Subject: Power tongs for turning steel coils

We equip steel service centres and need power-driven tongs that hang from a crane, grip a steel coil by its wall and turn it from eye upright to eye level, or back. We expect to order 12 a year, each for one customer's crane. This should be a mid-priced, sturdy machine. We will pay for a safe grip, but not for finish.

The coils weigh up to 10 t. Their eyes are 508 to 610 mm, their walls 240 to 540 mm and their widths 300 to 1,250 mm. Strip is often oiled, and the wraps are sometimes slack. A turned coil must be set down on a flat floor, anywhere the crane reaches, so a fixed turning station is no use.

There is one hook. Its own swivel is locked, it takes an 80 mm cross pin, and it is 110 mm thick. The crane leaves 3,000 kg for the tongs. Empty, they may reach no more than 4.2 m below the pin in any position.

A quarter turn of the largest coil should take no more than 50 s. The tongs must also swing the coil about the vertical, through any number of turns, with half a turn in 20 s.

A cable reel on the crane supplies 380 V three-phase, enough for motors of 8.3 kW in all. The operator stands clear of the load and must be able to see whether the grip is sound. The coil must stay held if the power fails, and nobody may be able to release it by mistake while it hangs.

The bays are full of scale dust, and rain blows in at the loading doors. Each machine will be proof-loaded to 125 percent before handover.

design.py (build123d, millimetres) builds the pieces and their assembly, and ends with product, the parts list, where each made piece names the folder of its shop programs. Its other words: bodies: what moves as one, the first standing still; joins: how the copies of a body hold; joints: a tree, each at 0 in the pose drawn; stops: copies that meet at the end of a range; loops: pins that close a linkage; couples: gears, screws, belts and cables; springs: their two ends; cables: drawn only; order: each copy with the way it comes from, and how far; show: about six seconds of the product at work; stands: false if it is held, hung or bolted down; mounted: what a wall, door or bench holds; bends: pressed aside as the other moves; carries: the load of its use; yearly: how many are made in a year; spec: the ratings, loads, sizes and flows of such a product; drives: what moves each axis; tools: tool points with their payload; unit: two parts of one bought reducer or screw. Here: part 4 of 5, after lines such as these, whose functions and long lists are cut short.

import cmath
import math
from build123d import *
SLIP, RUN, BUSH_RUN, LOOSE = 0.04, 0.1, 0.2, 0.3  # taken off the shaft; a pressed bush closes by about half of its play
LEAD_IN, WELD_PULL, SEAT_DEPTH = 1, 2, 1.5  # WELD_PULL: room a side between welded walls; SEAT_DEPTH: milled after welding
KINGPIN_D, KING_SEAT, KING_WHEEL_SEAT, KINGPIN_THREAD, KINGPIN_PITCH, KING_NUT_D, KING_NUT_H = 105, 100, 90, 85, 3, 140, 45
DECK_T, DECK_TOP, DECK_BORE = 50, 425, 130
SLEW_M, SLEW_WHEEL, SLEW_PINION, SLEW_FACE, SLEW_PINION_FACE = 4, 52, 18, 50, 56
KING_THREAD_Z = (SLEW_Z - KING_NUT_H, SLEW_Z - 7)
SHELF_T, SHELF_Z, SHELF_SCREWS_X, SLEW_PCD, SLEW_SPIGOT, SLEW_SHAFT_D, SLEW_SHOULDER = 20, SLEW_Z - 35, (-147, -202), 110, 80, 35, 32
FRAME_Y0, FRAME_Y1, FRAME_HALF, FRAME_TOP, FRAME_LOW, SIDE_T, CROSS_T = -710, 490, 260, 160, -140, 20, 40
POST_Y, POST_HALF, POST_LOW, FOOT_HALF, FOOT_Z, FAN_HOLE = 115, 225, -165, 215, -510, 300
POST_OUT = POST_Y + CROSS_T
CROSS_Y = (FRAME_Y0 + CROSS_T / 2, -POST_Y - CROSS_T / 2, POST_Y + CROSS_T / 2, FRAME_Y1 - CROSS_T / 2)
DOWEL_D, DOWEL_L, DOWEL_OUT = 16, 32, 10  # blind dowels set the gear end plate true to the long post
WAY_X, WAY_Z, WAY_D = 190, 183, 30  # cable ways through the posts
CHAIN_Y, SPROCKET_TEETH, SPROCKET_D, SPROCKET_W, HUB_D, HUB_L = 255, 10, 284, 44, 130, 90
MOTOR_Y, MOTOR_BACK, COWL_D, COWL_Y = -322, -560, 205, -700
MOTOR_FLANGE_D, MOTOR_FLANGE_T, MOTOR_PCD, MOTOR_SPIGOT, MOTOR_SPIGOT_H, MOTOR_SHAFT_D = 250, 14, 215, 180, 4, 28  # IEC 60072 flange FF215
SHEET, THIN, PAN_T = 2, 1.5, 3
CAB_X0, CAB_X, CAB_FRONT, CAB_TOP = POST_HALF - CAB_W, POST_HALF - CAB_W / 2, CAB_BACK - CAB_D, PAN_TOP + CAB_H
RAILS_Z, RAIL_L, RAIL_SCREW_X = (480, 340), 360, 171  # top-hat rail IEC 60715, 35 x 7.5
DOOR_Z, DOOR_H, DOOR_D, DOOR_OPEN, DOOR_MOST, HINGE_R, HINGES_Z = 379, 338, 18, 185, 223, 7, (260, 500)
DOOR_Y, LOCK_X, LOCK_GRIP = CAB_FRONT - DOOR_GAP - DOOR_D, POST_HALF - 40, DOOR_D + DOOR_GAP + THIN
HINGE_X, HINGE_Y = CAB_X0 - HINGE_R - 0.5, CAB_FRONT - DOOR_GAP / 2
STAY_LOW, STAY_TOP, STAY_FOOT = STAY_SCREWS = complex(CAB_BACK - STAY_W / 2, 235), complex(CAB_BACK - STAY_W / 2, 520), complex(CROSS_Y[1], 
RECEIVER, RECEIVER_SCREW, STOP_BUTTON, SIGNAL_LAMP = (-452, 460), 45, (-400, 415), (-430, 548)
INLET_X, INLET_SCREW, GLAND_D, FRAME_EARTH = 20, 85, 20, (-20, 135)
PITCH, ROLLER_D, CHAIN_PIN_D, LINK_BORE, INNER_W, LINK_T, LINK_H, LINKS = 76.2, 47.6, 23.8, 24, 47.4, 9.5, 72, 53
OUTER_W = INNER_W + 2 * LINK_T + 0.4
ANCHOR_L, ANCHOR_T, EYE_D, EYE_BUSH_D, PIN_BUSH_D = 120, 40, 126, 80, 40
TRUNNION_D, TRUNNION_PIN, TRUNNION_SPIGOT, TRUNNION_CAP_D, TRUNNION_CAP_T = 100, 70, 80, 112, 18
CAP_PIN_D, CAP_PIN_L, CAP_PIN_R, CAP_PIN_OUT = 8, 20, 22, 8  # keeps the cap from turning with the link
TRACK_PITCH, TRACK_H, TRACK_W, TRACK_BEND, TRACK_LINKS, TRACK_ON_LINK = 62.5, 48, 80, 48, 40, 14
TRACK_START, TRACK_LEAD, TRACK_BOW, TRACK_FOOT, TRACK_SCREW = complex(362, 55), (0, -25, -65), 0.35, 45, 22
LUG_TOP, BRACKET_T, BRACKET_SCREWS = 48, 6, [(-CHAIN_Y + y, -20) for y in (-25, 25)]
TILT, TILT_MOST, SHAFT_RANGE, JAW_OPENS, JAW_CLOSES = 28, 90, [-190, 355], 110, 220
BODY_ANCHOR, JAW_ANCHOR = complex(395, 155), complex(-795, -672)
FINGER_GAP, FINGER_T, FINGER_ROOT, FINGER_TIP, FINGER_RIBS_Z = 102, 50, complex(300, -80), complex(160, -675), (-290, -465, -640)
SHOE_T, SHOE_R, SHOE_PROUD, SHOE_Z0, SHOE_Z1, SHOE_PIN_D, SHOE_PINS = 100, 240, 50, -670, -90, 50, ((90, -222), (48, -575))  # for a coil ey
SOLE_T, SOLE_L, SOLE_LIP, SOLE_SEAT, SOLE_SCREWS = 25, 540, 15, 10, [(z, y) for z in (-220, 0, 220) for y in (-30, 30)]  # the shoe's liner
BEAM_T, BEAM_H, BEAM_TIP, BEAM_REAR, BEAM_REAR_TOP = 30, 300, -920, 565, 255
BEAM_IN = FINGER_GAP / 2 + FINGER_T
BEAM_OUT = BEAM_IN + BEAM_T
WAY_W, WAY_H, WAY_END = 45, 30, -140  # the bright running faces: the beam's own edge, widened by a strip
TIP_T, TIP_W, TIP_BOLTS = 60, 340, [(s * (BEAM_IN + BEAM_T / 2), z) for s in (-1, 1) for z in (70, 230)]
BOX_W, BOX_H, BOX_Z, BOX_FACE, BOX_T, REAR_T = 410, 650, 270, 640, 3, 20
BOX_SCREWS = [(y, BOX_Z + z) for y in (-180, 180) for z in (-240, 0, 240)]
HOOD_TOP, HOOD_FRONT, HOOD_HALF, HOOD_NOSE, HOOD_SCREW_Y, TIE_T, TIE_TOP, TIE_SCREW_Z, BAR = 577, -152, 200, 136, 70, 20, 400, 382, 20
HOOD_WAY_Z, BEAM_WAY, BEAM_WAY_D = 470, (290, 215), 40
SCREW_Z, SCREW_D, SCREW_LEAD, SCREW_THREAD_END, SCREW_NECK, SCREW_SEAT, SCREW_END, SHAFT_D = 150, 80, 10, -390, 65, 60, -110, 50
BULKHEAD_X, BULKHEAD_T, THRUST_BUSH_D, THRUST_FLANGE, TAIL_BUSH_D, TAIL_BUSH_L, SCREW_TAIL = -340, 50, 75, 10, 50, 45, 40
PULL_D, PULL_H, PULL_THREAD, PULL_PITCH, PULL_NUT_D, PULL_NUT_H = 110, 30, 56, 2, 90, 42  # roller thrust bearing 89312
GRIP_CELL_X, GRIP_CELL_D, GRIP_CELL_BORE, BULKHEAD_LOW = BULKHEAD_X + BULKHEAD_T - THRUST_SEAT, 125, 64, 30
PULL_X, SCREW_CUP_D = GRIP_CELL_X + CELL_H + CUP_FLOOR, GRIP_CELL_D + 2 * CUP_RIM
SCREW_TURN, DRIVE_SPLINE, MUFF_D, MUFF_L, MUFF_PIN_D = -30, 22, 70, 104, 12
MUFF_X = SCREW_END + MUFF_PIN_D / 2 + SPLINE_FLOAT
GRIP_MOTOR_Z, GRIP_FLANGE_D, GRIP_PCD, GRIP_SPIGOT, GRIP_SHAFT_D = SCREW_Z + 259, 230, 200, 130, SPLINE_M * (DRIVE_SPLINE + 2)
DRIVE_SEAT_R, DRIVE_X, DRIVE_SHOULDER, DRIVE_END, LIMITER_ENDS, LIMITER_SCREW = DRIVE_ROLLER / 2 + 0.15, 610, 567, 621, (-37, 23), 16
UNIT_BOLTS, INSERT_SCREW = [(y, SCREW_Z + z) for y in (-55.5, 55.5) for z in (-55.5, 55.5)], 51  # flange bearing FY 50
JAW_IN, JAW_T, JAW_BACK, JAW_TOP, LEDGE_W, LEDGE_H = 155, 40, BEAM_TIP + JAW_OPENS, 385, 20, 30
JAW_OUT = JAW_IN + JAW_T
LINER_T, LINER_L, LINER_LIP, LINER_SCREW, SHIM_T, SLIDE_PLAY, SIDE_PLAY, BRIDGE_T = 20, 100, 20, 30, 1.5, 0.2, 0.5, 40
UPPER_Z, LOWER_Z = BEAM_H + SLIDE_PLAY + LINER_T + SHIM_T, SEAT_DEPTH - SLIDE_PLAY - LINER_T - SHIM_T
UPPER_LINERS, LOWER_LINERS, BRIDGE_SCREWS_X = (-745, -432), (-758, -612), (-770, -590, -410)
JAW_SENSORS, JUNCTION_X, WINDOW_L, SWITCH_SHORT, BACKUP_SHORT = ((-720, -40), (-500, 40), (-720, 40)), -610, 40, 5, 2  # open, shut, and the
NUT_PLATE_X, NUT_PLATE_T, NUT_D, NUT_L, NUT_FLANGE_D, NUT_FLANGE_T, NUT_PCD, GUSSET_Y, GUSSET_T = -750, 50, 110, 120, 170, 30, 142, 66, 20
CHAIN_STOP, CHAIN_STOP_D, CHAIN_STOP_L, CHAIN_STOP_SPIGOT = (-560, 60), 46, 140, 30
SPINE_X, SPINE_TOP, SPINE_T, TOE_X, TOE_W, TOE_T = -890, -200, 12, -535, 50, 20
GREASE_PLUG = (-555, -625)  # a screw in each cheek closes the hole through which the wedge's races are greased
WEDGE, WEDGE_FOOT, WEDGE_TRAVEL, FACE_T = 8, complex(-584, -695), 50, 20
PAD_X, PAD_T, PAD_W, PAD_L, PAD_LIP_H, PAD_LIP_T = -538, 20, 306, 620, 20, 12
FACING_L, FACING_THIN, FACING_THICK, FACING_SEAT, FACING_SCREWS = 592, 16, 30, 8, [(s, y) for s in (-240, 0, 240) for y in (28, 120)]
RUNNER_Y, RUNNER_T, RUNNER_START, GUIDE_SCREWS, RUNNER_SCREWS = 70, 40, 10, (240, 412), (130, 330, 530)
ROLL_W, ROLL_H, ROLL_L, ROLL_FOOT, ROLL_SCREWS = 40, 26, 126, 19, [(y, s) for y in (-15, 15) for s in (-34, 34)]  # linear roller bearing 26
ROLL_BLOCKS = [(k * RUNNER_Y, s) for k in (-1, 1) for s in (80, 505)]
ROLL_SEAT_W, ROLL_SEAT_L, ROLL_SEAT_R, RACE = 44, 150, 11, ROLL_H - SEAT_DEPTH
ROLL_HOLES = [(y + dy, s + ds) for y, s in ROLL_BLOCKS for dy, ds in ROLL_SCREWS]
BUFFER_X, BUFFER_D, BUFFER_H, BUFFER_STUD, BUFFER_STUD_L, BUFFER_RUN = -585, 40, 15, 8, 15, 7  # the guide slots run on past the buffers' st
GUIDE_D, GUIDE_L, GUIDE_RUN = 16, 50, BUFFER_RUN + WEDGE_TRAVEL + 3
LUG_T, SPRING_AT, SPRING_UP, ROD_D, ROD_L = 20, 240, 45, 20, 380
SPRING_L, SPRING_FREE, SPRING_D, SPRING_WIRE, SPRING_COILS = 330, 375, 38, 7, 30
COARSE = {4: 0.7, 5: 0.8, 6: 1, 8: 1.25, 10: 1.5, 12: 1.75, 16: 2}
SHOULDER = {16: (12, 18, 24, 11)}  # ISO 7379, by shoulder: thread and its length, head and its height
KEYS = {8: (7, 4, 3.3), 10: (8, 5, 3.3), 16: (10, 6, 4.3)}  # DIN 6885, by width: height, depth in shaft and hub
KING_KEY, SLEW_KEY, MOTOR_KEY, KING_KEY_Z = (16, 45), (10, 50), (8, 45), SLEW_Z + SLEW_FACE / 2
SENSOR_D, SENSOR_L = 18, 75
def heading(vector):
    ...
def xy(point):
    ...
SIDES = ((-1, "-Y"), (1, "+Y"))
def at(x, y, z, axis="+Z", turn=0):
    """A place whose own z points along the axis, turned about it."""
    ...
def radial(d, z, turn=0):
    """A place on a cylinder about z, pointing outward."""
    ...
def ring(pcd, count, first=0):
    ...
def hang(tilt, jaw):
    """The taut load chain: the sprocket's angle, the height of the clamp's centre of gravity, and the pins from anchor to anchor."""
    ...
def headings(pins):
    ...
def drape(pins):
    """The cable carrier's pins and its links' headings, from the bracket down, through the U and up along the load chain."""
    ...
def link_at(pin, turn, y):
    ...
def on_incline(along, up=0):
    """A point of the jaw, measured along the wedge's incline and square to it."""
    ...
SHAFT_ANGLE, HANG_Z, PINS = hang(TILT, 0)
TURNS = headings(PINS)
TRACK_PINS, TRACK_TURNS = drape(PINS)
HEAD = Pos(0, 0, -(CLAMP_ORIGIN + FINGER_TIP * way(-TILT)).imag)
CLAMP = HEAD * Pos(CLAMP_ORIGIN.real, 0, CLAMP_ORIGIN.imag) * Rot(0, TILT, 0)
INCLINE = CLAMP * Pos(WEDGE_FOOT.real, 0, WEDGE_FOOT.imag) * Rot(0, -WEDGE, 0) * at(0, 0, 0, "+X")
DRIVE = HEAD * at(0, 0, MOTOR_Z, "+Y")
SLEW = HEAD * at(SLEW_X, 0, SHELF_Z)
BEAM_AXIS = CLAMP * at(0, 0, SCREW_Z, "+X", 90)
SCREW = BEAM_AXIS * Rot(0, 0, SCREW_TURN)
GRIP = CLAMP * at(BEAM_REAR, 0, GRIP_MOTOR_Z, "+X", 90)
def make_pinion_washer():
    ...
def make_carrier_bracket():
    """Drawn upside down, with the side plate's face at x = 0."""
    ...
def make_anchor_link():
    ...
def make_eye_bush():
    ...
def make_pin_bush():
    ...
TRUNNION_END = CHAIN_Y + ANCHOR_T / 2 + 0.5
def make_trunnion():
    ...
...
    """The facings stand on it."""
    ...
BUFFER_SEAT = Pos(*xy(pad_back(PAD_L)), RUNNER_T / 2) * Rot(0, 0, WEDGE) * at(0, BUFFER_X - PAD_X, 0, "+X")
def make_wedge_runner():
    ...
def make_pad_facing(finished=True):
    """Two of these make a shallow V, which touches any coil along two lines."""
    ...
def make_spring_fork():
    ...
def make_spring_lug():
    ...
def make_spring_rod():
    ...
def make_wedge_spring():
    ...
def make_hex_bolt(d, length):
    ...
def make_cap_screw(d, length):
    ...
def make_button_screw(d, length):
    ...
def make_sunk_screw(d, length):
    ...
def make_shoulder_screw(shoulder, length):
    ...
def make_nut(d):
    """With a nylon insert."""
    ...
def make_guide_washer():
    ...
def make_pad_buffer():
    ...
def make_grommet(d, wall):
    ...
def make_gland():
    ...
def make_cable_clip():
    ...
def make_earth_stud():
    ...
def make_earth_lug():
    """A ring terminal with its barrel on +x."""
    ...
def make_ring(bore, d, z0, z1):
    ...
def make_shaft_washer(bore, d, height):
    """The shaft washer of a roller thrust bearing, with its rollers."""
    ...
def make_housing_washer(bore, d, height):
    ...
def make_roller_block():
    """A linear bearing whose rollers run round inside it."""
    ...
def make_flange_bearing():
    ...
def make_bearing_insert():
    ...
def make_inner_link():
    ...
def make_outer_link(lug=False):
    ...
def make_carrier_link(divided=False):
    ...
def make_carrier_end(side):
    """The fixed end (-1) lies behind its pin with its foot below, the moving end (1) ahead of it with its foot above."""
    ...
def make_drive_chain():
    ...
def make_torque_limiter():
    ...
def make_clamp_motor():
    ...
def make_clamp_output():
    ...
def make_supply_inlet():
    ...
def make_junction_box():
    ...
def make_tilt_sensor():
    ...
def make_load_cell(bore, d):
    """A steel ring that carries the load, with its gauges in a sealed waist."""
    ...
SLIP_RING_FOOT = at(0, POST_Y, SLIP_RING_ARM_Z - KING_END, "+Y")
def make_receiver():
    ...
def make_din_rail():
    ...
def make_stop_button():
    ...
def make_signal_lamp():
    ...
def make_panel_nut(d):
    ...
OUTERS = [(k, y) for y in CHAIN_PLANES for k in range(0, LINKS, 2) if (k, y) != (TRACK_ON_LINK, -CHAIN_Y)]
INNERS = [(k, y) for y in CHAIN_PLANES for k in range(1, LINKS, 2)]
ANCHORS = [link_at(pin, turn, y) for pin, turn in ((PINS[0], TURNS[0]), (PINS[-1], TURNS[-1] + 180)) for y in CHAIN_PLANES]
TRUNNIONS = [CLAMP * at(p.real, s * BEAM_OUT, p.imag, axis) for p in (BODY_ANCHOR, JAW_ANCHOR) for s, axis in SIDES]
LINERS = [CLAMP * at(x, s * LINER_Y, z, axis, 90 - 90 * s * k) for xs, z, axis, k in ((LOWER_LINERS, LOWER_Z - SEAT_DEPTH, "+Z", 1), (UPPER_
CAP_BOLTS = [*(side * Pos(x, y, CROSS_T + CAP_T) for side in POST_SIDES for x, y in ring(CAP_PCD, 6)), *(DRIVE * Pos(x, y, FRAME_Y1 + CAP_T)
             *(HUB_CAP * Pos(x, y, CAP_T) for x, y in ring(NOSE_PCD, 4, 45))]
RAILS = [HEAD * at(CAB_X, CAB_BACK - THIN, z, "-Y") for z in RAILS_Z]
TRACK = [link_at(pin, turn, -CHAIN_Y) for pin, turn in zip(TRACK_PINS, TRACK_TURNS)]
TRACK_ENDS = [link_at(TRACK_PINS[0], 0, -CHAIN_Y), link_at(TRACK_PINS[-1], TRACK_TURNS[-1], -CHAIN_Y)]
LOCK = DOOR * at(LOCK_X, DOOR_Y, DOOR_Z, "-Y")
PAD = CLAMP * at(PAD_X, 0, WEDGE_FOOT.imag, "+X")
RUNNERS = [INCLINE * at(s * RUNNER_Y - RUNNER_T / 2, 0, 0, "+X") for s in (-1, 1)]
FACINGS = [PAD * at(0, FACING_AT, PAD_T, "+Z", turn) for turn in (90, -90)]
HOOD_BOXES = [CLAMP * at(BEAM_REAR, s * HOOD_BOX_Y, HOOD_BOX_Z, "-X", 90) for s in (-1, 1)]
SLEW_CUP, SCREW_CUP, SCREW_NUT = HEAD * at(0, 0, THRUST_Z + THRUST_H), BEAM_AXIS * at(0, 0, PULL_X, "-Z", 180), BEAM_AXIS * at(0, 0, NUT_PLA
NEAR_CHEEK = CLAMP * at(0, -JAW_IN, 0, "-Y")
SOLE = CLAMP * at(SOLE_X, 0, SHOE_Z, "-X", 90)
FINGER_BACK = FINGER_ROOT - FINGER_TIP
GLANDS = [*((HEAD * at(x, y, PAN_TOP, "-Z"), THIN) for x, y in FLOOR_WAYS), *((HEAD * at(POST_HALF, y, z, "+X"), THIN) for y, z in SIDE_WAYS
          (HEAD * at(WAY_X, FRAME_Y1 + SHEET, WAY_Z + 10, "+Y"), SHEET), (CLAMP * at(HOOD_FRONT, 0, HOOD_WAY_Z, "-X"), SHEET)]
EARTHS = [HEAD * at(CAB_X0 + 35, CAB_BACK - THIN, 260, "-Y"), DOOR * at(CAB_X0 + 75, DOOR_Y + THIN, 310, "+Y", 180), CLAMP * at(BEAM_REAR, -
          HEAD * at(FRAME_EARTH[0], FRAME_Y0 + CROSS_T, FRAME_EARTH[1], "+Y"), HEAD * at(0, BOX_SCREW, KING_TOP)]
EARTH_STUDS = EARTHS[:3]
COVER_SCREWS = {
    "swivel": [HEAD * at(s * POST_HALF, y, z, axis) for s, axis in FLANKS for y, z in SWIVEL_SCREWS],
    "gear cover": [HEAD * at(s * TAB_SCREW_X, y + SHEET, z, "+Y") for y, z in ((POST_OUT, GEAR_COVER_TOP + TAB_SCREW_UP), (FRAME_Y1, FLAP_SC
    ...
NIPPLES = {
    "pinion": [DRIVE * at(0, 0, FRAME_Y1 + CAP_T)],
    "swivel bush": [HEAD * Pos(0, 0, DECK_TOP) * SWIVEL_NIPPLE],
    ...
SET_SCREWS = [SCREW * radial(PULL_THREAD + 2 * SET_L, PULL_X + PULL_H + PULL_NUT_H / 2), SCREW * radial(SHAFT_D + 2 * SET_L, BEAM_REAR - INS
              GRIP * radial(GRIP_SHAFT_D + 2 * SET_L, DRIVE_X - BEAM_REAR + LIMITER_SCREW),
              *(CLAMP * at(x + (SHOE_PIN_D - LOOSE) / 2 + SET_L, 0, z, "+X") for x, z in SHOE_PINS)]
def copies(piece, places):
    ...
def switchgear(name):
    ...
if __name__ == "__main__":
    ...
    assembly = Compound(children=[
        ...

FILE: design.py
        *copies(make_nut(8), [HEAD * at(POST_HALF - THIN, *xy(p), "-X") for p in (STAY_LOW, STAY_TOP)]),  # Stay nut
        *copies(make_din_rail(), RAILS),  # Top-hat rail
        *copies(make_button_screw(5, 10), [rail * at(s * RAIL_SCREW_X, 0, 1) for rail in RAILS for s in (-1, 1)]),  # Rail screw
        *copies(make_nut(5), [rail * at(s * RAIL_SCREW_X, 0, -THIN, "-Z") for rail in RAILS for s in (-1, 1)]),  # Rail nut
        *switchgear("Isolator"),  # Isolator
        *switchgear("Main contactor"),  # Main contactor
        *switchgear("Phase monitor"),  # Phase monitor
        *switchgear("Lamp"),  # Lamp
        *switchgear("Control supply"),  # Control supply
        *switchgear("Brake rectifier"),  # Brake rectifier
        *switchgear("Starter"),  # Starter
        *switchgear("Stall relay"),  # Stall relay
        *switchgear("Controller"),  # Controller
        *switchgear("Slew inverter"),  # Slew inverter
        *switchgear("Clamp inverter"),  # Clamp inverter
        *switchgear("Terminal block"),  # Terminal block
        HEAD * at(CAB_X0, *STOP_BUTTON, "-X") * make_stop_button(),  # Stop button-1
        HEAD * at(CAB_X0, *SIGNAL_LAMP, "-X") * make_signal_lamp(),  # Signal lamp-1
        *copies(make_panel_nut(22), [HEAD * at(CAB_X0 + THIN, *place, "+X") for place in (STOP_BUTTON, SIGNAL_LAMP)]),  # Button nut
        HEAD * at(POST_HALF, *RECEIVER, "+X") * make_receiver(),  # Receiver-1
        *copies(make_button_screw(5, 10), [HEAD * at(POST_HALF - THIN, RECEIVER[0], RECEIVER[1] + s * RECEIVER_SCREW, "-X") for s in (-1, 1)]),  # Receiver screw
        *copies(make_gland(), [place for place, _ in GLANDS]),  # Cable gland
        *copies(make_panel_nut(GLAND_D), [place * at(0, 0, -wall, "-Z") for place, wall in GLANDS]),  # Gland nut
        *copies(make_grommet(WAY_D, CROSS_T), [HEAD * at(k * WAY_X, s * POST_OUT, WAY_Z, axis) for s, axis in SIDES for k in (-1, 1)]),  # Post grommet
        CLAMP * at(BEAM_WAY[0], -BEAM_OUT, BEAM_WAY[1], "-Y") * make_grommet(BEAM_WAY_D, BEAM_T),  # Beam grommet-1
        *copies(make_earth_stud(), EARTH_STUDS),  # Earth stud
        *copies(make_earth_lug(), EARTHS),  # Earth lug
        *copies(make_nut(6), [place * Pos(0, 0, 1) for place in EARTH_STUDS]),  # Earth nut
        HEAD * at(INLET_X, CROSS_Y[0], FRAME_TOP) * make_supply_inlet(),  # Supply inlet-1
        HEAD * at(FRAME_HALF + SIDE_T, -CHAIN_Y, TRACK_START.imag - TRACK_H / 2, "-Z") * make_carrier_bracket(),  # Carrier bracket-1
        *copies(make_hex_bolt(8, 16), [HEAD * at(FRAME_HALF + SIDE_T + BRACKET_T, y, z, "+X") for y, z in BRACKET_SCREWS]),  # Bracket bolt
        TRACK_ENDS[0] * make_carrier_end(-1),  # Carrier fixed end-1
        TRACK_ENDS[1] * make_carrier_end(1),  # Carrier moving end-1
        *copies(make_carrier_link(), TRACK[::2]),  # Carrier link
        *copies(make_carrier_link(divided=True), TRACK[1::2]),  # Carrier separator link
        *copies(make_outer_link(), [link_at(PINS[k + 1], TURNS[k + 1], y) for k, y in OUTERS]),  # Outer link
        *copies(make_inner_link(), [link_at(PINS[k + 1], TURNS[k + 1], y) for k, y in INNERS]),  # Inner link
        link_at(PINS[TRACK_ON_LINK + 2], TURNS[0] + 180, -CHAIN_Y) * make_outer_link(lug=True),  # Attachment link-1
        *copies(make_anchor_link(), [place * Pos(0, 0, -ANCHOR_T / 2) for place in ANCHORS]),  # Anchor link
        *copies(make_eye_bush(), [place * Pos(0, 0, -ANCHOR_T / 2) for place in ANCHORS]),  # Eye bush
        *copies(make_pin_bush(), [place * Pos(ANCHOR_L, 0, 0.2 - OUTER_W / 2) for place in ANCHORS]),  # Pin bush
        *copies(make_trunnion(), TRUNNIONS),  # Trunnion
        *copies(make_ring(CAP_PIN_D - 3, CAP_PIN_D, -CAP_PIN_L, 0), [place * Pos(CAP_PIN_R, 0, TRUNNION_END - BEAM_OUT + CAP_PIN_OUT) for place in TRUNNIONS]),  # Cap pin
        *copies(make_trunnion_cap(), [place * Pos(0, 0, TRUNNION_END - BEAM_OUT) for place in TRUNNIONS]),  # Trunnion cap
        *copies(make_sunk_screw(12, 40), [place * Pos(0, 0, TRUNNION_END - BEAM_OUT + TRUNNION_CAP_T - 0.06) for place in TRUNNIONS]),  # Trunnion screw
        *copies(make_beam_side(), [CLAMP * at(0, y, 0, "-Y") for y in (-BEAM_IN, BEAM_OUT)]),  # Beam side
        *copies(make_slideway(), [CLAMP * at((BEAM_TIP + WAY_END) / 2, s * (BEAM_OUT + BEAM_IN + WAY_W) / 2, (BEAM_H + k * (BEAM_H - WAY_H)) / 2, axis, 90 - 90 * s * k) for s in (-1, 1) for k, axis in ((-1, "-Z"), (1, "+Z"))]),  # Slideway
        *copies(make_finger_cheek(), [CLAMP * at(0, y, 0, "-Y") for y in (-FINGER_GAP / 2, BEAM_IN)]),  # Finger cheek
        *copies(make_finger_rib(), [CLAMP * Pos(FINGER_TIP.real + (z - FINGER_TIP.imag) * FINGER_BACK.real / FINGER_BACK.imag, 0, z) * Rot(0, 90 - heading(FINGER_BACK), 0) * Pos(0, 0, -BEAM_T / 2) for z in FINGER_RIBS_Z]),  # Finger rib
        CLAMP * at(0, SHOE_T / 2, 0, "-Y") * make_finger_shoe(),  # Finger shoe-1
        SOLE * make_shoe_liner(),  # Shoe liner-1
        *copies(make_cap_screw(8, 25), [SOLE * Pos(z, y, SOLE_SEAT) for z, y in SOLE_SCREWS]),  # Shoe screw
        *copies(make_shoe_pin(), [CLAMP * at(x, 0, z, "+Y") for x, z in SHOE_PINS]),  # Shoe pin
        CLAMP * at(BULKHEAD_X, 0, 0, "+X") * make_bulkhead(),  # Bulkhead-1
        CLAMP * at(BEAM_TIP - TIP_T, 0, 0, "+X") * make_beam_tip(),  # Beam tip-1
        *copies(make_hex_bolt(12, 80), [CLAMP * at(BEAM_TIP - TIP_T, y, z, "-X") for y, z in TIP_BOLTS]),  # Tip bolt
        CLAMP * at(BEAM_REAR + REAR_T, 0, 0, "-X") * make_rear_plate(),  # Rear plate-1
        *copies(make_cover_post(), [CLAMP * at(BEAM_REAR + REAR_T, y, z, "+X") for y, z in BOX_SCREWS]),  # Cover post
        CLAMP * at(BOX_FACE, 0, 0, "-X") * make_end_cover(),  # End cover-1
        *copies(make_button_screw(8, 16), [CLAMP * at(BOX_FACE, y, z, "+X") for y, z in BOX_SCREWS]),  # End cover screw
        CLAMP * at(0, 0, HOOD_TOP, "-Z") * make_hood(),  # Hood-1
        *copies(make_hood_side(), [CLAMP * at(HOOD_CORNERS[0].real, s * HOOD_NOSE, 0, "+Z", s * heading(HOOD_EDGE)) * at(0, SHEET * (s < 0), 0, "-Y") for s in (-1, 1)]),  # Hood side
        CLAMP * at(HOOD_FRONT + SHEET + TIE_T, 0, 0, "-X") * make_hood_tie(),  # Hood tie-1
        CLAMP * at(BEAM_REAR - BAR / 2, 0, HOOD_TOP - SHEET - BAR / 2, "+Z", 90) * make_hood_bar(),  # Hood bar-1
        CLAMP * at(0, 0, BEAM_H) * make_screw_lid(),  # Screw lid-1
        SCREW * make_clamp_screw(),  # Clamp screw-1
        SCREW_NUT * make_screw_nut(),  # Screw nut-1
        *copies(make_hex_bolt(12, 50), [BEAM_AXIS * at(x, y, NUT_PLATE_X - NUT_FLANGE_T, "-Z") for x, y in ring(NUT_PCD, 4, 45)]),  # Nut bolt
        BEAM_AXIS * at(0, 0, BULKHEAD_X) * make_thrust_bush(),  # Thrust bush-1
        BEAM_AXIS * at(0, 0, BEAM_TIP - TIP_T) * make_tail_bush(),  # Tail bush-1
        BEAM_AXIS * at(0, 0, GRIP_CELL_X) * make_load_cell(GRIP_CELL_BORE, GRIP_CELL_D),  # Grip cell-1
        SCREW_CUP * make_screw_bearing_cup(),  # Screw bearing cup-1
        SCREW * at(0, 0, PULL_X + PULL_H, "-Z") * make_shaft_washer(SCREW_SEAT, PULL_D, PULL_H),  # Screw bearing rollers-1
        SCREW * at(0, 0, PULL_X + PULL_H, "-Z") * make_housing_washer(SCREW_SEAT, PULL_D, PULL_H),  # Screw bearing race-1
        SCREW * at(0, 0, PULL_X + PULL_H) * make_thrust_nut(),  # Thrust nut-1
        SCREW * at(0, 0, MUFF_X) * make_muff(),  # Muff-1
        SCREW * radial(-MUFF_D, MUFF_X) * make_ring(MUFF_PIN_D - 5, MUFF_PIN_D, 0, MUFF_D),  # Muff pin-1
        SCREW * make_drive_shaft(),  # Drive shaft-1
        BEAM_AXIS * at(0, 0, BEAM_REAR, "-Z") * make_flange_bearing(),  # Flange bearing-1
        SCREW * at(0, 0, BEAM_REAR, "-Z") * make_bearing_insert(),  # Bearing insert-1
        *copies(make_hex_bolt(16, 35), [CLAMP * at(BEAM_REAR - 15, y, z, "-X") for y, z in UNIT_BOLTS]),  # Rear bolt
        SCREW * at(0, 0, DRIVE_X) * make_driven_sprocket(),  # Driven sprocket-1
        SCREW * at(0, 0, DRIVE_END) * make_pinion_washer(),  # Pinion washer-2
        SCREW * at(0, 0, DRIVE_END + 5) * make_hex_bolt(10, 25),  # Pinion bolt-2
        BEAM_AXIS * at(0, 0, DRIVE_X) * make_drive_chain(),  # Drive chain-1
        GRIP * Rot(0, 0, 180) * make_clamp_motor(),  # Clamp motor-1
        GRIP * make_clamp_output(),  # Clamp output-1
        *copies(make_sunk_screw(12, 35), [GRIP * at(x, y, REAR_T - 0.06) for x, y in ring(GRIP_PCD, 4, 45)]),  # Clamp motor bolt
        GRIP * at(0, 0, DRIVE_X - BEAM_REAR) * make_torque_limiter(),  # Torque limiter-1
        NEAR_CHEEK * make_near_jaw_cheek(),  # Near jaw cheek-1
        *copies(make_cable_clip(), [NEAR_CHEEK * place for place in CLIPS]),  # Cable clip
        CLAMP * at(0, JAW_IN, 0, "+Y", 180) * make_far_jaw_cheek(),  # Far jaw cheek-1
        *copies(make_jaw_rib(), [CLAMP * at(0, y, 0, "-Y") for y in (-BEAM_IN, BEAM_OUT)]),  # Jaw rib
        CLAMP * at(JAW_ANCHOR.real, 0, JAW_ANCHOR.imag, "+Y") * make_trunnion_tie(),  # Trunnion tie-1
        *copies(make_bridge_gusset(), [CLAMP * at(0, y, 0, "-Y") for y in (-BEAM_IN, BEAM_OUT)]),  # Bridge gusset
        CLAMP * at(TOE_X, 0, on_incline(-WEDGE_TRAVEL)[1] - TOE_T / 2, "+Z", 90) * make_toe_bar(),  # Toe bar-1
        INCLINE * at(0, 0, -FACE_T) * make_face_plate(),  # Face plate-1
        CLAMP * at(SPINE_X + 12, 0, 0, "+X") * make_back_plate(),  # Back plate-1
        CLAMP * at(0, 0, LOWER_Z - BRIDGE_T) * make_lower_bridge(),  # Lower bridge-1
        CLAMP * at(0, 0, UPPER_Z) * make_upper_bridge(),  # Upper bridge-1
        *copies(make_bridge_shim(), [CLAMP * at(0, y, UPPER_Z + BRIDGE_T / 2, "-Y") for y in (WELD_PULL - JAW_IN, JAW_IN)]),  # Bridge shim
        *copies(make_bridge_ledge(), [CLAMP * at(0, s * (JAW_IN - LEDGE_W / 2), UPPER_Z + BRIDGE_T + LEDGE_H / 2) for s in (-1, 1)]),  # Bridge ledge
        *copies(make_sunk_screw(12, 60), [CLAMP * at(x, s * (JAW_OUT - 0.06), UPPER_Z + BRIDGE_T / 2, axis) for s, axis in SIDES for x in BRIDGE_SCREWS_X]),  # Bridge screw
        *copies(make_sunk_screw(10, 25), [CLAMP * at(GREASE_PLUG[0], s * (JAW_OUT - 0.05), GREASE_PLUG[1], axis) for s, axis in SIDES]),  # Grease plug
        *copies(make_liner_shim(), LINERS),  # Liner shim
        *copies(make_liner(), [place * Pos(0, 0, SHIM_T) for place in LINERS]),  # Liner
        *copies(make_cap_screw(8, 25), [place * Pos(s * LINER_SCREW, 0, SHIM_T + LINER_T - 10) for place in LINERS for s in (-1, 1)]),  # Liner screw
        CLAMP * at(NUT_PLATE_X + NUT_PLATE_T, 0, 0, "-X") * make_nut_plate(),  # Nut plate-1
        *copies(make_nut_gusset(), [CLAMP * at(0, y, 0, "-Y") for y in (-GUSSET_Y, GUSSET_Y + GUSSET_T)]),  # Nut gusset
        *copies(make_chain_stop(), [CLAMP * at(CHAIN_STOP[0], s * JAW_OUT, CHAIN_STOP[1], axis) for s, axis in SIDES]),  # Chain stop
        *copies(make_junction_box(), [CLAMP * at(JUNCTION_X, 0, UPPER_Z + BRIDGE_T, "+Z", 90), HOOD_BOXES[1]]),  # Junction box
        HOOD_BOXES[0] * make_tilt_sensor(),  # Tilt sensor-1
        *copies(make_roller_block(), [INCLINE * at(y, s, -SEAT_DEPTH) for y, s in ROLL_BLOCKS]),  # Roller block
        *copies(make_cap_screw(4, 25), [INCLINE * at(y, s, ROLL_FOOT - SEAT_DEPTH) for y, s in ROLL_HOLES]),  # Block screw
        PAD * make_pad_plate(),  # Pad plate-1
        *copies(make_wedge_runner(), RUNNERS),  # Wedge runner
        *copies(make_pad_buffer(), [place * BUFFER_SEAT for place in RUNNERS]),  # Pad buffer
        *copies(make_sunk_screw(10, 35), [PAD * at(k * RUNNER_Y, s, PAD_T - 0.05) for k in (-1, 1) for s in RUNNER_SCREWS]),  # Runner screw
        PAD * at(0, PAD_L - FACING_L - PAD_LIP_H / 2, PAD_T + PAD_LIP_T / 2) * make_pad_lip(),  # Pad lip-1
        *copies(make_pad_facing(), FACINGS),  # Pad facing
        *copies(make_cap_screw(8, 25), [place * Pos(s, y, FACING_SEAT) for place in FACINGS for s, y in FACING_SCREWS]),  # Facing screw
        *copies(make_shoulder_screw(GUIDE_D, GUIDE_L), [INCLINE * at(k * RUNNER_Y, s, RACE - GUIDE_L, "-Z") for k in (-1, 1) for s in GUIDE_SCREWS]),  # Guide screw
        *copies(make_guide_washer(), [INCLINE * at(k * RUNNER_Y, s, RACE - GUIDE_L) for k in (-1, 1) for s in GUIDE_SCREWS]),  # Guide washer
        INCLINE * at(0, SPRING_AT, 0, "-Y") * make_spring_fork(),  # Spring fork-1
        INCLINE * at(0, SPRING_AT + SPRING_L + LUG_T, 0, "-Y") * make_spring_lug(),  # Spring lug-1
        INCLINE * at(0, SPRING_AT, SPRING_UP, "+Y") * make_wedge_spring(),  # Wedge spring-1
        INCLINE * at(0, SPRING_AT + SPRING_L + LUG_T, SPRING_UP, "-Y") * make_spring_rod(),  # Spring rod-1
    ])

# ======================================================================== product
S355, S690, S235, ALLOY, C45, BRONZE, INOX = "structural steel S355", "structural steel S690QL", "mild steel S235", "alloy steel 42CrMo4", "steel C45", "phosphor bronze", "stainless steel 304"
YELLOW, DARK, GREY, BLACK, BARE = "#e6bb12 paint", "#26282b paint", "#6d747c paint", "blackened steel", "steel"

BRIGHT, ZINC, OILED, BRASSY = "stainless steel", "zinc steel", "#4b4c4a steel", "bronze"

# body: {piece: (copies, material, finish)}
MADE = {
    "bail": {"Bail base": (1, S355, YELLOW), "Kingpin": (1, S355, YELLOW), "Bail cheek": (2, S355, YELLOW), "Bail rib": (4, S355, YELLOW), "Pin boss": (2, S355, YELLOW), "Pin cradle": (1, S235, YELLOW),
             "Hook pin": (1, ALLOY, YELLOW), "Pin keeper": (2, S355, YELLOW), "Slew wheel": (1, C45, BLACK), "Kingpin nut": (1, ALLOY, BLACK), "Nut keeper": (1, S355, ZINC)},
    "head": {"Deck": (1, S355, YELLOW), "Short post": (1, S355, YELLOW), "Long post": (1, S355, YELLOW), "Chain guard": (2, S235, YELLOW), "Cleat plate": (1, S355, YELLOW), "Swivel housing": (1, S355, DARK),
             "Swivel bush": (1, BRONZE, BRASSY), "Slew shelf": (1, S355, YELLOW), "Fan end plate": (1, S355, YELLOW), "Gear end plate": (1, S355, YELLOW), "Side plate": (2, S355, YELLOW),
             "Slew bearing cup": (1, C45, BLACK), "Shelf shim": (2, INOX, BRIGHT), "Floating cap": (1, S355, YELLOW),
             "Bearing cap": (1, S355, YELLOW), "Pinion cap": (1, S355, YELLOW), "Gear cover": (1, S235, "#44464d paint"), "Top pan": (1, S235, DARK), "Swivel cover": (2, S235, DARK),
             "Cabinet": (1, INOX, BRIGHT), "Rain lid": (1, INOX, BRIGHT), "Cabinet front": (1, INOX, BRIGHT), "Cabinet stay": (1, INOX, BRIGHT), "Carrier bracket": (1, S235, DARK)},
    "door": {"Door": (1, INOX, BRIGHT)},
    "slew pinion": {"Slew pinion": (1, ALLOY, BLACK)},
    "tilt shaft": {"Sprocket shaft": (1, ALLOY, BARE), "Spacer sleeve": (2, S355, BLACK), "Sprocket": (2, ALLOY, BLACK), "Wheel hub": (1, ALLOY, BLACK), "Tilt wheel": (1, ALLOY, BLACK), "End washer": (2, S355, ZINC)},
    "tilt pinion": {"Quill": (1, ALLOY, YELLOW), "Pinion shaft": (1, ALLOY, BLACK)},
    "clamp": {"Beam side": (2, S690, YELLOW), "Slideway": (4, S690, BARE), "Finger cheek": (2, S690, YELLOW), "Finger rib": (3, S355, YELLOW), "Finger shoe": (1, S355, YELLOW), "Shoe pin": (2, ALLOY, YELLOW),
              "Shoe liner": (1, ALLOY, BLACK), "Bulkhead": (1, S355, YELLOW), "Beam tip": (1, S355, YELLOW), "Rear plate": (1, S355, YELLOW), "Cover post": (6, S355, YELLOW), "End cover": (1, S235, YELLOW), "Hood": (1, INOX, BRIGHT),
              "Hood side": (2, INOX, BRIGHT), "Hood tie": (1, S355, YELLOW), "Hood bar": (1, S235, YELLOW), "Screw lid": (1, S235, DARK), "Thrust bush": (1, BRONZE, BRASSY), "Tail bush": (1, BRONZE, BRASSY),
              "Screw bearing cup": (1, C45, BLACK)},
    "screw": {"Clamp screw": (1, ALLOY, BARE), "Thrust nut": (1, ALLOY, BLACK), "Muff": (1, C45, BLACK), "Drive shaft": (1, ALLOY, BARE), "Driven sprocket": (1, C45, BLACK)},
    "jaw": {"Near jaw cheek": (1, S690, YELLOW), "Far jaw cheek": (1, S690, YELLOW), "Jaw rib": (2, S355, YELLOW), "Face plate": (1, S355, DARK), "Back plate": (1, S355, YELLOW),
            "Trunnion tie": (1, S355, YELLOW), "Toe bar": (1, S355, YELLOW), "Bridge gusset": (2, S355, YELLOW), "Bridge ledge": (2, S355, YELLOW), "Liner shim": (8, INOX, BRIGHT),
            "Lower bridge": (1, S355, YELLOW), "Upper bridge": (1, S355, YELLOW), "Liner": (8, BRONZE, BRASSY), "Nut plate": (1, S355, YELLOW), "Nut gusset": (2, S355, YELLOW),
            "Screw nut": (1, BRONZE, BRASSY), "Chain stop": (2, S355, YELLOW), "Spring fork": (1, S355, YELLOW), "Bridge shim": (2, INOX, BRIGHT)},
    "pad": {"Pad plate": (1, S355, DARK), "Wedge runner": (2, ALLOY, BLACK), "Pad lip": (1, S355, DARK), "Pad facing": (2, ALLOY, BLACK), "Spring lug": (1, S355, DARK), "Spring rod": (1, S355, DARK)},
    None: {"Pinion washer": (2, S235, ZINC), "Trunnion": (4, S355, YELLOW), "Trunnion cap": (4, S355, YELLOW), "Anchor link": (4, S355, OILED), "Eye bush": (4, BRONZE, BRASSY), "Pin bush": (4, ALLOY, BLACK),
           "Wedge spring": (1, "spring steel", BLACK), "Hub cap": (1, S355, YELLOW)},
}


def standard(name, finish=None):
    return {"bought": name} | ({"finish": finish} if finish else {})


def unit(name, grams, finish=BARE, material="steel", threads=()):
    return {"bought": name, "grams": grams, "finish": finish, "material": material} | ({"threads": list(threads)} if threads else {})


def thread(d, start, end, pitch=None, male=False):
    return {"male": male, "d": d, "pitch": pitch or COARSE[d], "from": list(start), "to": list(end)}


def flange_threads(d, pcd):
    return [thread(d, (x, y, 0), (x, y, -MOTOR_FLANGE_T)) for x, y in ring(pcd, 4, 45)]


def parallel_key(key):
    return unit(f"parallel key DIN 6885 A {key[0]} x {KEYS[key[0]][0]} x {key[1]}, 42CrMo4", round(key[0] * KEYS[key[0]][0] * key[1] * 0.0074))


def shoulder_screw(shoulder, length, grams):
    d, threaded, _, _ = SHOULDER[shoulder]
    return unit(f"shoulder screw ISO 7379 {shoulder} x {length}, M{d}", grams, BLACK, threads=[thread(d, (0, 0, -length), (0, 0, -length - threaded), male=True)])


def electric(name, grams, finish="#3a3d42 plastic", threads=()):
    return unit(name, grams, finish, "PA6-GF30 V0", threads)


TILT_MOTOR = "brake motor, frame 100L, flange FF215, 380 V 4 kW 1430 rpm, spring brake 60 N m"
REDUCER = "cycloidal reducer, two stages, 165:1, 3700 N m, flange 370, splined shaft"
SLEW_MOTOR = "geared brake motor 380 V 0.25 kW, cycloidal 253:1, 360 N m"
CLAMP_MOTOR = "geared brake motor 380 V 4 kW, planetary 35:1, 880 N m, splined shaft"
LOAD_CHAIN, CARRIER = "roller chain ISO 606 48A-1, 500 kN", "energy chain 35 x 60, pitch 62.5"
SHAFT_BEARING, TAIL_BEARING = "sealed spherical roller bearing 23020, 100 x 150 x 37", "spherical roller bearing 22210, 50 x 90 x 23, sealed on one side"
NOSE_BEARING = "sealed ball bearing 6024, 120 x 180 x 28"
SLEW_BEARING, PULL_BEARING = "spherical roller thrust bearing 29320, 100 x 170 x 42", "roller thrust bearing 89312, 60 x 110 x 30"
CAM_SWITCH, DOOR_HINGE, DOOR_LOCK, FLANGE_UNIT = "geared cam limit switch, 4 cams, 24 V", "weld-on hinge 14 x 50, stainless", "quarter-turn cam lock M18", "flange bearing unit FY 50"
SLIP_RING = "slip ring, 3 poles and earth, 380 V 30 A, with torque arm"

# body: {piece: (copies, what is bought)}
BOUGHT = {
    "bail": {"Keeper bolt": (4, standard("ISO4017 M10x25", YELLOW)), "Slew bearing rollers": (1, unit(SLEW_BEARING, 2450)), "Kingpin key": (2, parallel_key(KING_KEY)),
             "Nut keeper bolt": (2, standard("ISO4017 M8x25")), "Crane inlet": (1, electric("supply inlet, 3 poles and earth, 380 V 32 A", 300)), "Slip ring rotor": (1, electric(SLIP_RING, 200))},
    "head": {"Slew bearing race": (1, unit(SLEW_BEARING, 1200)), "Swivel seal": (1, unit("shaft seal 105 x 130 x 12", 60, "black rubber", "rubber NBR")), "Swivel screw": (6, standard("ISO4762 M10x45")),
             "Shelf bolt": (4, standard("ISO4017 M10x55")), "Slew motor": (1, unit(SLEW_MOTOR, 19000, GREY, threads=flange_threads(8, SLEW_PCD))), "Slew motor screw": (4, standard("ISO4762 M8x30")),
             "Frame bolt": (24, standard("ISO4017 M16x45", YELLOW)), "Frame dowel": (4, standard(f"ISO2338 {DOWEL_D}x{DOWEL_L}")), "Shaft bearing outer": (2, unit(SHAFT_BEARING, 900)), "Cap bolt": (len(CAP_BOLTS), standard("ISO4017 M10x30")),
             "Diamond pin": (4, unit(f"diamond locating pin {DOWEL_D} u6 x {DOWEL_L}, head {DOWEL_D - SLIP:g} x {DOWEL_OUT}, hardened and ground", 44)),
             "Reducer case": (1, unit(REDUCER, 110000, GREY, "cast iron")), "Reducer bolt": (8, standard("ISO4017 M12x80", YELLOW)), "Reducer nut": (8, standard("ISO7040 M12", YELLOW)),
             "Tilt stator": (1, unit(TILT_MOTOR, 27000, DARK, "cast iron")), "Tilt brake": (1, unit(TILT_MOTOR, 7000, BLACK)),
             "Fan cowl": (1, unit(TILT_MOTOR, 1200, "#3c4146 paint")), "Tilt motor bolt": (4, standard("ISO4017 M12x45")), "Tilt motor nut": (4, standard("ISO7040 M12")), "Pinion bearing outer": (1, unit(TAIL_BEARING, 260)),
             "Hub bearing outer": (1, unit(NOSE_BEARING, 950)), "Cam switch": (1, electric(CAM_SWITCH, 450)), "Hinge pin": (2, unit(DOOR_HINGE, 40, BRIGHT, INOX)), "Cabinet nut": (4, standard("ISO7040 M6")), "Stay screw": (3, standard("ISO7380 M8x16")),
             "Stay nut": (2, standard("ISO7040 M8")), "Top-hat rail": (2, unit("top-hat rail IEC 60715, 35 x 7.5 x 360", 130, ZINC)), "Rail screw": (4, standard("ISO7380 M5x10")), "Rail nut": (4, standard("ISO7040 M5")),
             "Isolator": (1, electric("circuit breaker and isolator, 3 poles, 380 V 25 A", 360)), "Main contactor": (1, electric("contactor 380 V 25 A, coil 24 V", 380)),
             "Phase monitor": (1, electric("phase monitor relay 380 V", 110)), "Lamp": (1, electric("pilot lamp for rail, green, 24 V 0.5 W", 50, "#35d06a plastic")),
             "Control supply": (1, electric("power supply 380 V to 24 V 60 W, fused", 450)), "Brake rectifier": (3, electric("brake rectifier 380 V to 170 V, 1 A, with a 24 V input that switches its DC side", 130)),
             "Starter": (1, electric("reversing contactor pair with motor circuit breaker, 380 V 12 A, coil 24 V", 900)), "Terminal block": (1, electric("terminal strip, 8 ways, with earth terminal, 32 A", 160, "grey plastic")),
             "Slew inverter": (1, electric("frequency inverter 380 V 0.37 kW, 1.3 A", 600)), "Clamp inverter": (1, electric("frequency inverter 380 V 4 kW, 9.5 A, 14 A for a minute, with a brake relay", 1300)),
             "Stall relay": (1, electric("motor current relay, 2 to 20 A, 24 V", 120)), "Controller": (1, electric("logic controller 24 V 6 W: 16 inputs, 4 inputs 4-20 mA, 16 outputs", 350)),
             "Weigh cell": (1, unit("ring load cell 200 kN, 106 x 170 x 32, 24 V, 4-20 mA", 3000, BRIGHT)), "Slip ring case": (1, electric(SLIP_RING, 350, threads=[thread(6, *((SLIP_RING_FOOT * Pos(0, 0, z)).position for z in (0, -14)))])), "Slip ring bolt": (1, standard("ISO4017 M6x50")),
             "Signal lamp": (1, electric("signal lamp 22 mm, green and red, with buzzer, 24 V 1 W", 40, "#35d06a plastic", [thread(22, (0, 0, 0), (0, 0, -14), 1, True)])),
             "Stop button": (1, electric("emergency stop button 22 mm, 24 V", 70, "red plastic", [thread(22, (0, 0, 0), (0, 0, -14), 1, True)])),
             "Button nut": (2, unit("panel nut M22 x 1", 8, ZINC, threads=[thread(22, (0, 0, 0), (0, 0, 4), 1)])),
             "Receiver": (1, electric("radio receiver, 8 relays and stop relay, 24 V 5 W", 600, "#e2502f plastic", [thread(5, (0, s * RECEIVER_SCREW, 0), (0, s * RECEIVER_SCREW, 12)) for s in (-1, 1)])),
             "Receiver screw": (2, standard("ISO7380 M5x10")), "Post grommet": (4, unit("sleeve grommet for a 30 mm hole", 10, "black rubber", "rubber EPDM")),
             "Door gasket": (1, unit("self-adhesive EPDM foam strip, 10 wide and 6 thick", 12, "black rubber", "foam")),
             "Supply inlet": (1, electric("supply connector, 3 poles and earth, 380 V 32 A", 300, "white plastic")), "Bracket bolt": (2, standard("ISO4017 M8x16")),
             "Carrier fixed end": (1, unit(CARRIER, 70, "#303034 plastic", "PA6-GF30"))},
    "door": {"Hinge socket": (2, unit(DOOR_HINGE, 30, BRIGHT, INOX)), "Lock body": (1, unit(DOOR_LOCK, 40, "chrome", "zinc", [thread(18, (0, 0, 0), (0, 0, -LOCK_GRIP), 1, True)]))},
    "lock": {"Lock cam": (1, unit(DOOR_LOCK, 30, "chrome")), "Lock tongue": (1, unit(DOOR_LOCK, 15, ZINC))},
    "slew pinion": {"Slew output": (1, unit(SLEW_MOTOR, 1000, threads=[thread(10, (0, 0, SLEW_SHOULDER + SLEW_PINION_FACE - 1), (0, 0, SLEW_SHOULDER + SLEW_PINION_FACE - 25))]))},
    "tilt shaft": {"Shaft bearing inner": (2, unit(SHAFT_BEARING, 1400)), "Hub bearing inner": (1, unit(NOSE_BEARING, 1200)), "Wheel bolt": (8, standard("ISO4017 M16x50")),
                   "Wheel dowel": (4, unit("slotted pin ISO 8752 16 x 50", 47, BLACK)), "End bolt": (4, standard("ISO4017 M12x30")), "Cam spindle": (1, unit(CAM_SWITCH, 90))},
    "tilt pinion": {"Reducer output": (1, unit(REDUCER, 21000)), "Pinion bearing inner": (1, unit(TAIL_BEARING, 370))},
    "tilt rotor": {"Tilt rotor": (1, unit(TILT_MOTOR, 10000)), "Reducer input": (1, unit(REDUCER, 17000))},
    "clamp": {"Tip bolt": (4, standard("ISO4017 M12x80", YELLOW)), "End cover screw": (6, standard("ISO7380 M8x16")), "Screw bearing race": (1, unit(PULL_BEARING, 480)),
              "Flange bearing": (1, unit(FLANGE_UNIT, 1750, GREY, "cast iron")), "Rear bolt": (4, standard("ISO4017 M16x35")), "Clamp motor bolt": (4, standard("ISO10642 M12x35")),
              "Clamp motor": (1, unit(CLAMP_MOTOR, 72000, GREY, "cast iron", flange_threads(12, GRIP_PCD))), "Drive chain": (1, unit("roller chain ISO 606 20B-1, 34 links", 4000, BLACK)),
              "Grip cell": (1, unit("ring load cell 500 kN, 64 x 125 x 32, 24 V, 4-20 mA", 2000, BRIGHT)), "Tilt sensor": (1, electric("inclination sensor, 360 degrees, 24 V, 4-20 mA", 150)),
              "Shoe screw": (6, standard("ISO4762 M8x25")), "Beam grommet": (1, unit("sleeve grommet for a 40 mm hole", 11, "black rubber", "rubber EPDM"))},
    "screw": {"Screw bearing rollers": (1, unit(PULL_BEARING, 770)), "Muff pin": (1, unit("slotted pin ISO 8752 12 x 70", 39, BLACK)),
              "Bearing insert": (1, unit(FLANGE_UNIT, 750, threads=[thread(10, (32, 0, INSERT_SCREW), (SHAFT_D / 2, 0, INSERT_SCREW))]))},
    "clamp drive": {"Clamp output": (1, unit(CLAMP_MOTOR, 1500)),
                    "Torque limiter": (1, unit("friction torque limiter 1150 N m with sprocket 20B-1, 14 teeth", 3900, BLACK, threads=[thread(10, (40, 0, LIMITER_SCREW), (GRIP_SHAFT_D / 2, 0, LIMITER_SCREW))]))},
    "jaw": {"Nut bolt": (4, standard("ISO4017 M12x50")), "Bridge screw": (6, standard("ISO10642 M12x60", YELLOW)), "Liner screw": (16, standard("ISO4762 M8x25")),
            "Roller block": (4, unit("linear roller bearing 26126, 40 x 26 x 126, static load 209 kN", 720)), "Block screw": (16, standard("ISO4762 M4x25")),
            "Grease plug": (2, standard("ISO10642 M10x25", YELLOW)), "Cable clip": (2, unit("cable clamp, P-shaped, for 5 mm", 1, "black plastic", "PA6"))},
    "pad": {"Runner screw": (6, standard("ISO10642 M10x35")), "Facing screw": (12, standard("ISO4762 M8x25", BLACK)), "Guide washer": (4, standard("ISO7089 M16")), "Guide screw": (4, shoulder_screw(GUIDE_D, GUIDE_L, 130)),
            "Pad buffer": (2, unit(f"stop buffer {BUFFER_D} x {BUFFER_H}, polyurethane 90 Shore A, with stud M{BUFFER_STUD}", 45, "black rubber", "rubber PU", [thread(BUFFER_STUD, (0, 0, 0), (0, 0, -BUFFER_STUD_L), male=True)]))},
    None: {"Pinion bolt": (2, standard("ISO4017 M10x25")), "Junction box": (2, electric("sensor junction box, 4 ways, 24 V", 180)),
           "Set screw": (len(SET_SCREWS), standard("ISO4026 M10x16")), "Cover screw": (sum(map(len, COVER_SCREWS.values())), standard("ISO7380 M6x12")), "Trunnion screw": (4, standard("ISO10642 M12x40", YELLOW)), "Cap pin": (4, unit("slotted pin ISO 8752 8 x 20", 5, BLACK)),
           "Sensor": (4, unit("inductive proximity switch M18 x 1, flush, 8 mm range, with plug, 24 V", 70, "chrome", "brass", [thread(SENSOR_D, (0, 0, 0), (0, 0, SENSOR_L - 15), 1, True)])),
           "Lock nut": (5, unit("lock nut M18 x 1", 6, ZINC, threads=[thread(SENSOR_D, (0, 0, 0), (0, 0, 4), 1)])),
           "Grease nipple": (sum(map(len, NIPPLES.values())), unit("grease nipple DIN 71412 M10", 10, YELLOW, threads=[thread(10, (0, 0, 0), (0, 0, -7), male=True)])),
           "Cable gland": (len(GLANDS), unit("cable gland M20 x 1.5, with an insert to suit its cables", 12, "black plastic", "PA6", [thread(GLAND_D, (0, 0, 0), (0, 0, -8), 1.5, True)])),
           "Gland nut": (len(GLANDS), unit("lock nut M20 x 1.5", 3, "black plastic", "PA6", [thread(GLAND_D, (0, 0, 0), (0, 0, 4), 1.5)])),
           "Earth stud": (3, unit("weld stud ISO 13918 M6 x 12", 3, BRIGHT, INOX, [thread(6, (0, 0, 0), (0, 0, 12), male=True)])),
           "Earth lug": (5, unit("ring terminal for M6, 4 mm2", 2, "tin", "copper")), "Earth nut": (3, standard("ISO7040 M6")),
           "Outer link": (len(OUTERS), unit(LOAD_CHAIN, 1550, OILED)), "Inner link": (len(INNERS), unit(LOAD_CHAIN, 2000, BLACK)),
           "Attachment link": (1, unit(LOAD_CHAIN, 1850, OILED, threads=[thread(6, (PITCH / 2, LUG_TOP, s * TRACK_SCREW), (PITCH / 2, LUG_TOP - LINK_T, s * TRACK_SCREW)) for s in (-1, 1)])),
           "Carrier link": (TRACK_LINKS // 2, unit(CARRIER, 85, "#303034 plastic", "PA6-GF30")), "Carrier separator link": (TRACK_LINKS // 2, unit(CARRIER, 88, "#303034 plastic", "PA6-GF30")),
           "Carrier moving end": (1, unit(CARRIER, 70, "#303034 plastic", "PA6-GF30"))},
}
PIECES = {name: {"folder": name.lower().replace(" ", "_"), "material": material, "finish": finish} for table in MADE.values() for name, (_, material, finish) in table.items()}
PIECES |= {name: entry for table in BOUGHT.values() for name, (_, entry) in table.items()}
PIECES["Kingpin"]["threads"] = [thread(KINGPIN_THREAD, *((0, 0, z) for z in KING_THREAD_Z), KINGPIN_PITCH, True)]
PIECES["Kingpin nut"]["threads"] = [thread(KINGPIN_THREAD, (0, 0, 0), (0, 0, KING_NUT_H), KINGPIN_PITCH)]
PIECES["Clamp screw"]["threads"] = [thread(PULL_THREAD, *((0, 0, x) for x in PULL_THREAD_X), PULL_PITCH, True)]
PIECES["Thrust nut"]["threads"] = [thread(PULL_THREAD, (0, 0, 0), (0, 0, PULL_NUT_H), PULL_PITCH)]
COUNT = {name: row[0] for tables in (MADE, BOUGHT) for table in tables.values() for name, row in table.items()}


def some(name, *numbers):
    return [f"{name}-{n}" for n in numbers]


def every(*names):
    """All copies of the pieces; a name with a number stands for itself."""
    return [copy for name in names for copy in (some(name, *range(1, COUNT[name] + 1)) if name in COUNT else [name])]


def used_for(name, table, uses):
    return [f"{name}-{n}" for n, use in enumerate((use for use, places in table.items() for _ in places), 1) if use in uses]


def screws(*uses):
    return used_for("Cover screw", COVER_SCREWS, uses)


def nipples(*uses):
    return used_for("Grease nipple", NIPPLES, uses)


def frame_pins(*numbers):
    return [*some("Frame dowel", *numbers), *some("Diamond pin", *numbers)]


def glands(*numbers):
    return [*some("Cable gland", *numbers), *some("Gland nut", *numbers)]


def earths(*numbers):
    return [copy for name in ("Earth stud", "Earth lug", "Earth nut") for copy in some(name, *numbers)]


def chain_links(numbers):
    found = [f"{name}-{n}" for name, links in (("Outer link", OUTERS), ("Inner link", INNERS)) for n, (k, _) in enumerate(links, 1) if k in numbers]
    return found + ["Attachment link-1"] * (TRACK_ON_LINK in numbers)


def carrier_links(numbers):
    return [f"{'Carrier separator link' if k % 2 else 'Carrier link'}-{k // 2 + 1}" for k in numbers]


def point(place, x=0, y=0, z=0):
    return [round(v, 3) for v in (place * Pos(x, y, z)).position]


def toward(place, x=0, y=0, z=1):
    return [round(v, 6) for v in (place * Pos(x, y, z)).position - place.position]


BENDING, ROLLING = range(18, 38), range(21, 35)
CHAIN_BODY = {BENDING[0] - 1: "body strands", **{k: f"chain link {k}" for k in BENDING[:-1]}, BENDING[-1]: "jaw strands"}
TRACK_BODY = {ROLLING[0] - 1: "carrier fall", **{k: f"carrier link {k}" for k in ROLLING}}
BODIES = {body: every(*MADE.get(body, ()), *BOUGHT.get(body, ())) for body in {**MADE, **BOUGHT} if body}
BODIES["bail"] += ["Earth lug-5", *screws("crane inlet", "bail earth", "slip ring")]
BODIES["head"] += ["Hub cap-1", *nipples("pinion", "swivel bush", "slew bearing"), *glands(*range(1, 10)), *earths(1), "Earth lug-4", *carrier_links(range(len(TRACK_LEAD))),
                   *screws("swivel", "gear cover", "pan", "cabinet", "cam switch", "inlet", "earth", "fixed end")]
BODIES["clamp"] += [*glands(10), *earths(3), *some("Set screw", 4, 5), *some("Trunnion", 1, 2), *some("Cap pin", 1, 2), *some("Trunnion cap", 1, 2), *some("Trunnion screw", 1, 2),
                    "Junction box-2", *nipples("screw bearing", "thrust bush", "tail bush"), *screws("lid", "hood top", "hood front", "hood boxes")]
BODIES["door"] += ["Lock nut-5", *earths(2)]
BODIES["slew pinion"] += ["Pinion washer-1", "Pinion bolt-1"]
BODIES["screw"] += [*some("Set screw", 1, 2), "Pinion washer-2", "Pinion bolt-2"]
BODIES["clamp drive"] += ["Set screw-3"]
BODIES["jaw"] += ["Wedge spring-1", "Junction box-1", *every("Sensor"), *some("Lock nut", 1, 2, 3, 4), *some("Trunnion", 3, 4), *some("Cap pin", 3, 4), *some("Trunnion cap", 3, 4), *some("Trunnion screw", 3, 4),
                  *nipples("upper liners", "rear liners", "front liners", "nut"), *screws("junction", "clips")]
BODIES["body strands"] = [*some("Anchor link", 1, 2), *some("Eye bush", 1, 2), *some("Pin bush", 1, 2), *nipples("eye 1", "eye 2"), *chain_links(range(BENDING[0])),
                          *carrier_links(range(ROLLING[-1] + 1, TRACK_LINKS)), "Carrier moving end-1", *screws("moving end")]
BODIES |= {CHAIN_BODY[k]: chain_links([k]) for k in BENDING[:-1]}
BODIES["jaw strands"] = [*some("Anchor link", 3, 4), *some("Eye bush", 3, 4), *some("Pin bush", 3, 4), *nipples("eye 3", "eye 4"), *chain_links(range(BENDING[-1], LINKS))]
BODIES["carrier fall"] = carrier_links(range(len(TRACK_LEAD), ROLLING[0]))
BODIES |= {TRACK_BODY[k]: carrier_links([k]) for k in ROLLING}

RIGHT, LEFT, BACK, FRONT, ABOVE, BELOW = [1, 0, 0], [-1, 0, 0], [0, 1, 0], [0, -1, 0], [0, 0, 1], [0, 0, -1]
REARWARD, TIPWARD, OVER, UNDER = toward(CLAMP, 1, 0, 0), toward(CLAMP, -1, 0, 0), toward(CLAMP), toward(CLAMP, z=-1)
OFF_FACE, BEHIND_FACE, DOWNHILL = toward(INCLINE), toward(INCLINE, z=-1), toward(INCLINE, 0, -1, 0)


def pose(tilt, jaw):
    """The joint values at which the clamp hangs at this tilt, with the jaw so far closed."""
    angle, _, pins = hang(tilt, jaw)
    chain = [now - drawn for now, drawn in zip(headings(pins), TURNS)]
    track = [now - drawn for now, drawn in zip(drape(pins)[1], TRACK_TURNS)]
    values = {"tilt shaft": angle - SHAFT_ANGLE, "clamp": jaw, "body anchors": chain[0] + tilt - TILT, "carrier top": track[len(TRACK_LEAD)]}
    values |= {f"chain pin {k}": chain[k + 1] - chain[k] for k in BENDING} | {f"carrier pin {k}": track[k] - track[k - 1] for k in ROLLING}
    return {name: round(value, 4) for name, value in values.items()}


def run(start, end, steps, seconds):
    return [{"move": pose(*(a + (b - a) * k / steps for a, b in zip(start, end))), "seconds": seconds / steps, "steady": True} for k in range(1, steps + 1)]


def hinge(name, on, moves, where, axis, **more):
    return {"name": name, "type": "hinge", "on": on, "moves": moves, "at": where, "axis": axis, **more}


def pin_at(pin):
    return point(HEAD, pin.real, -CHAIN_Y, pin.imag)


def carrier_range(k):
    """A carrier pin bends one way only, from straight to its bend radius."""
    drawn = TRACK_TURNS[k] - TRACK_TURNS[k - 1]
    return [round(-TRACK_BEND - drawn, 4), round(-drawn, 4)]


JOINTS = [
    hinge("slew", "bail", "head", point(HEAD, z=DECK_TOP), ABOVE),  # the slip ring lets it turn without end
    # The sprockets' range turns the clamp from legs down (0) to legs level (90) with the largest coil in it; empty, it gets there sooner.
    hinge("tilt shaft", "head", "tilt shaft", point(HEAD), BACK, range=SHAFT_RANGE),
    {"name": "tilt", "type": "turn-slide", "on": "head", "moves": "clamp", "at": point(HEAD, z=HANG_Z), "axis": ABOVE, "about": BACK, "range": {"turn": [-TILT, TILT_MOST - TILT], "slide": [-250, 50]}},
    {"name": "clamp", "type": "slide", "on": "clamp", "moves": "jaw", "at": point(CLAMP, NUT_PLATE_X, 0, SCREW_Z), "axis": REARWARD, "range": [-JAW_OPENS, JAW_CLOSES]},
    {"name": "wedge", "type": "slide", "on": "jaw", "moves": "pad", "at": point(INCLINE, 0, SPRING_AT), "axis": DOWNHILL, "range": [0, WEDGE_TRAVEL], "holds_by": "load"},
    hinge("slew pinion", "head", "slew pinion", point(SLEW), ABOVE),
    hinge("tilt pinion", "head", "tilt pinion", point(DRIVE, z=POST_Y), BACK),
    hinge("tilt rotor", "head", "tilt rotor", point(DRIVE, z=MOTOR_Y), BACK),
    hinge("screw", "clamp", "screw", point(SCREW, z=BULKHEAD_X), REARWARD),
    hinge("clamp drive", "clamp", "clamp drive", point(GRIP), REARWARD),
    hinge("door", "head", "door", point(HEAD, HINGE_X, HINGE_Y, HINGES_Z[0]), ABOVE, range=[DOOR_OPEN - DOOR_MOST, DOOR_OPEN], holds_by="hand"),
    hinge("lock", "door", "lock", point(LOCK), toward(LOCK), range=[0, 90], holds_by=["Lock cam-1", "Lock body-1"]),
    hinge("body anchors", "clamp", "body strands", pin_at(PINS[0]), FRONT, range=[-40, 60], limp=True),
    *(hinge(f"chain pin {k}", CHAIN_BODY[k - 1], CHAIN_BODY[k], pin_at(PINS[k + 1]), FRONT, range=[-60, 60], limp=True) for k in BENDING),
    hinge("carrier top", "head", "carrier fall", pin_at(TRACK_PINS[len(TRACK_LEAD)]), FRONT, range=[-35, 10], limp=True),
    *(hinge(f"carrier pin {k}", TRACK_BODY[k - 1], TRACK_BODY[k], pin_at(TRACK_PINS[k]), FRONT, range=carrier_range(k), limp=True) for k in ROLLING),
]


def joined(how, first, *others):
    return [[a, b, how] for a in every(first) for b in every(*others)]


def paired(how, first, second):
    return [[a, b, how] for a, b in zip(every(first), every(second))]
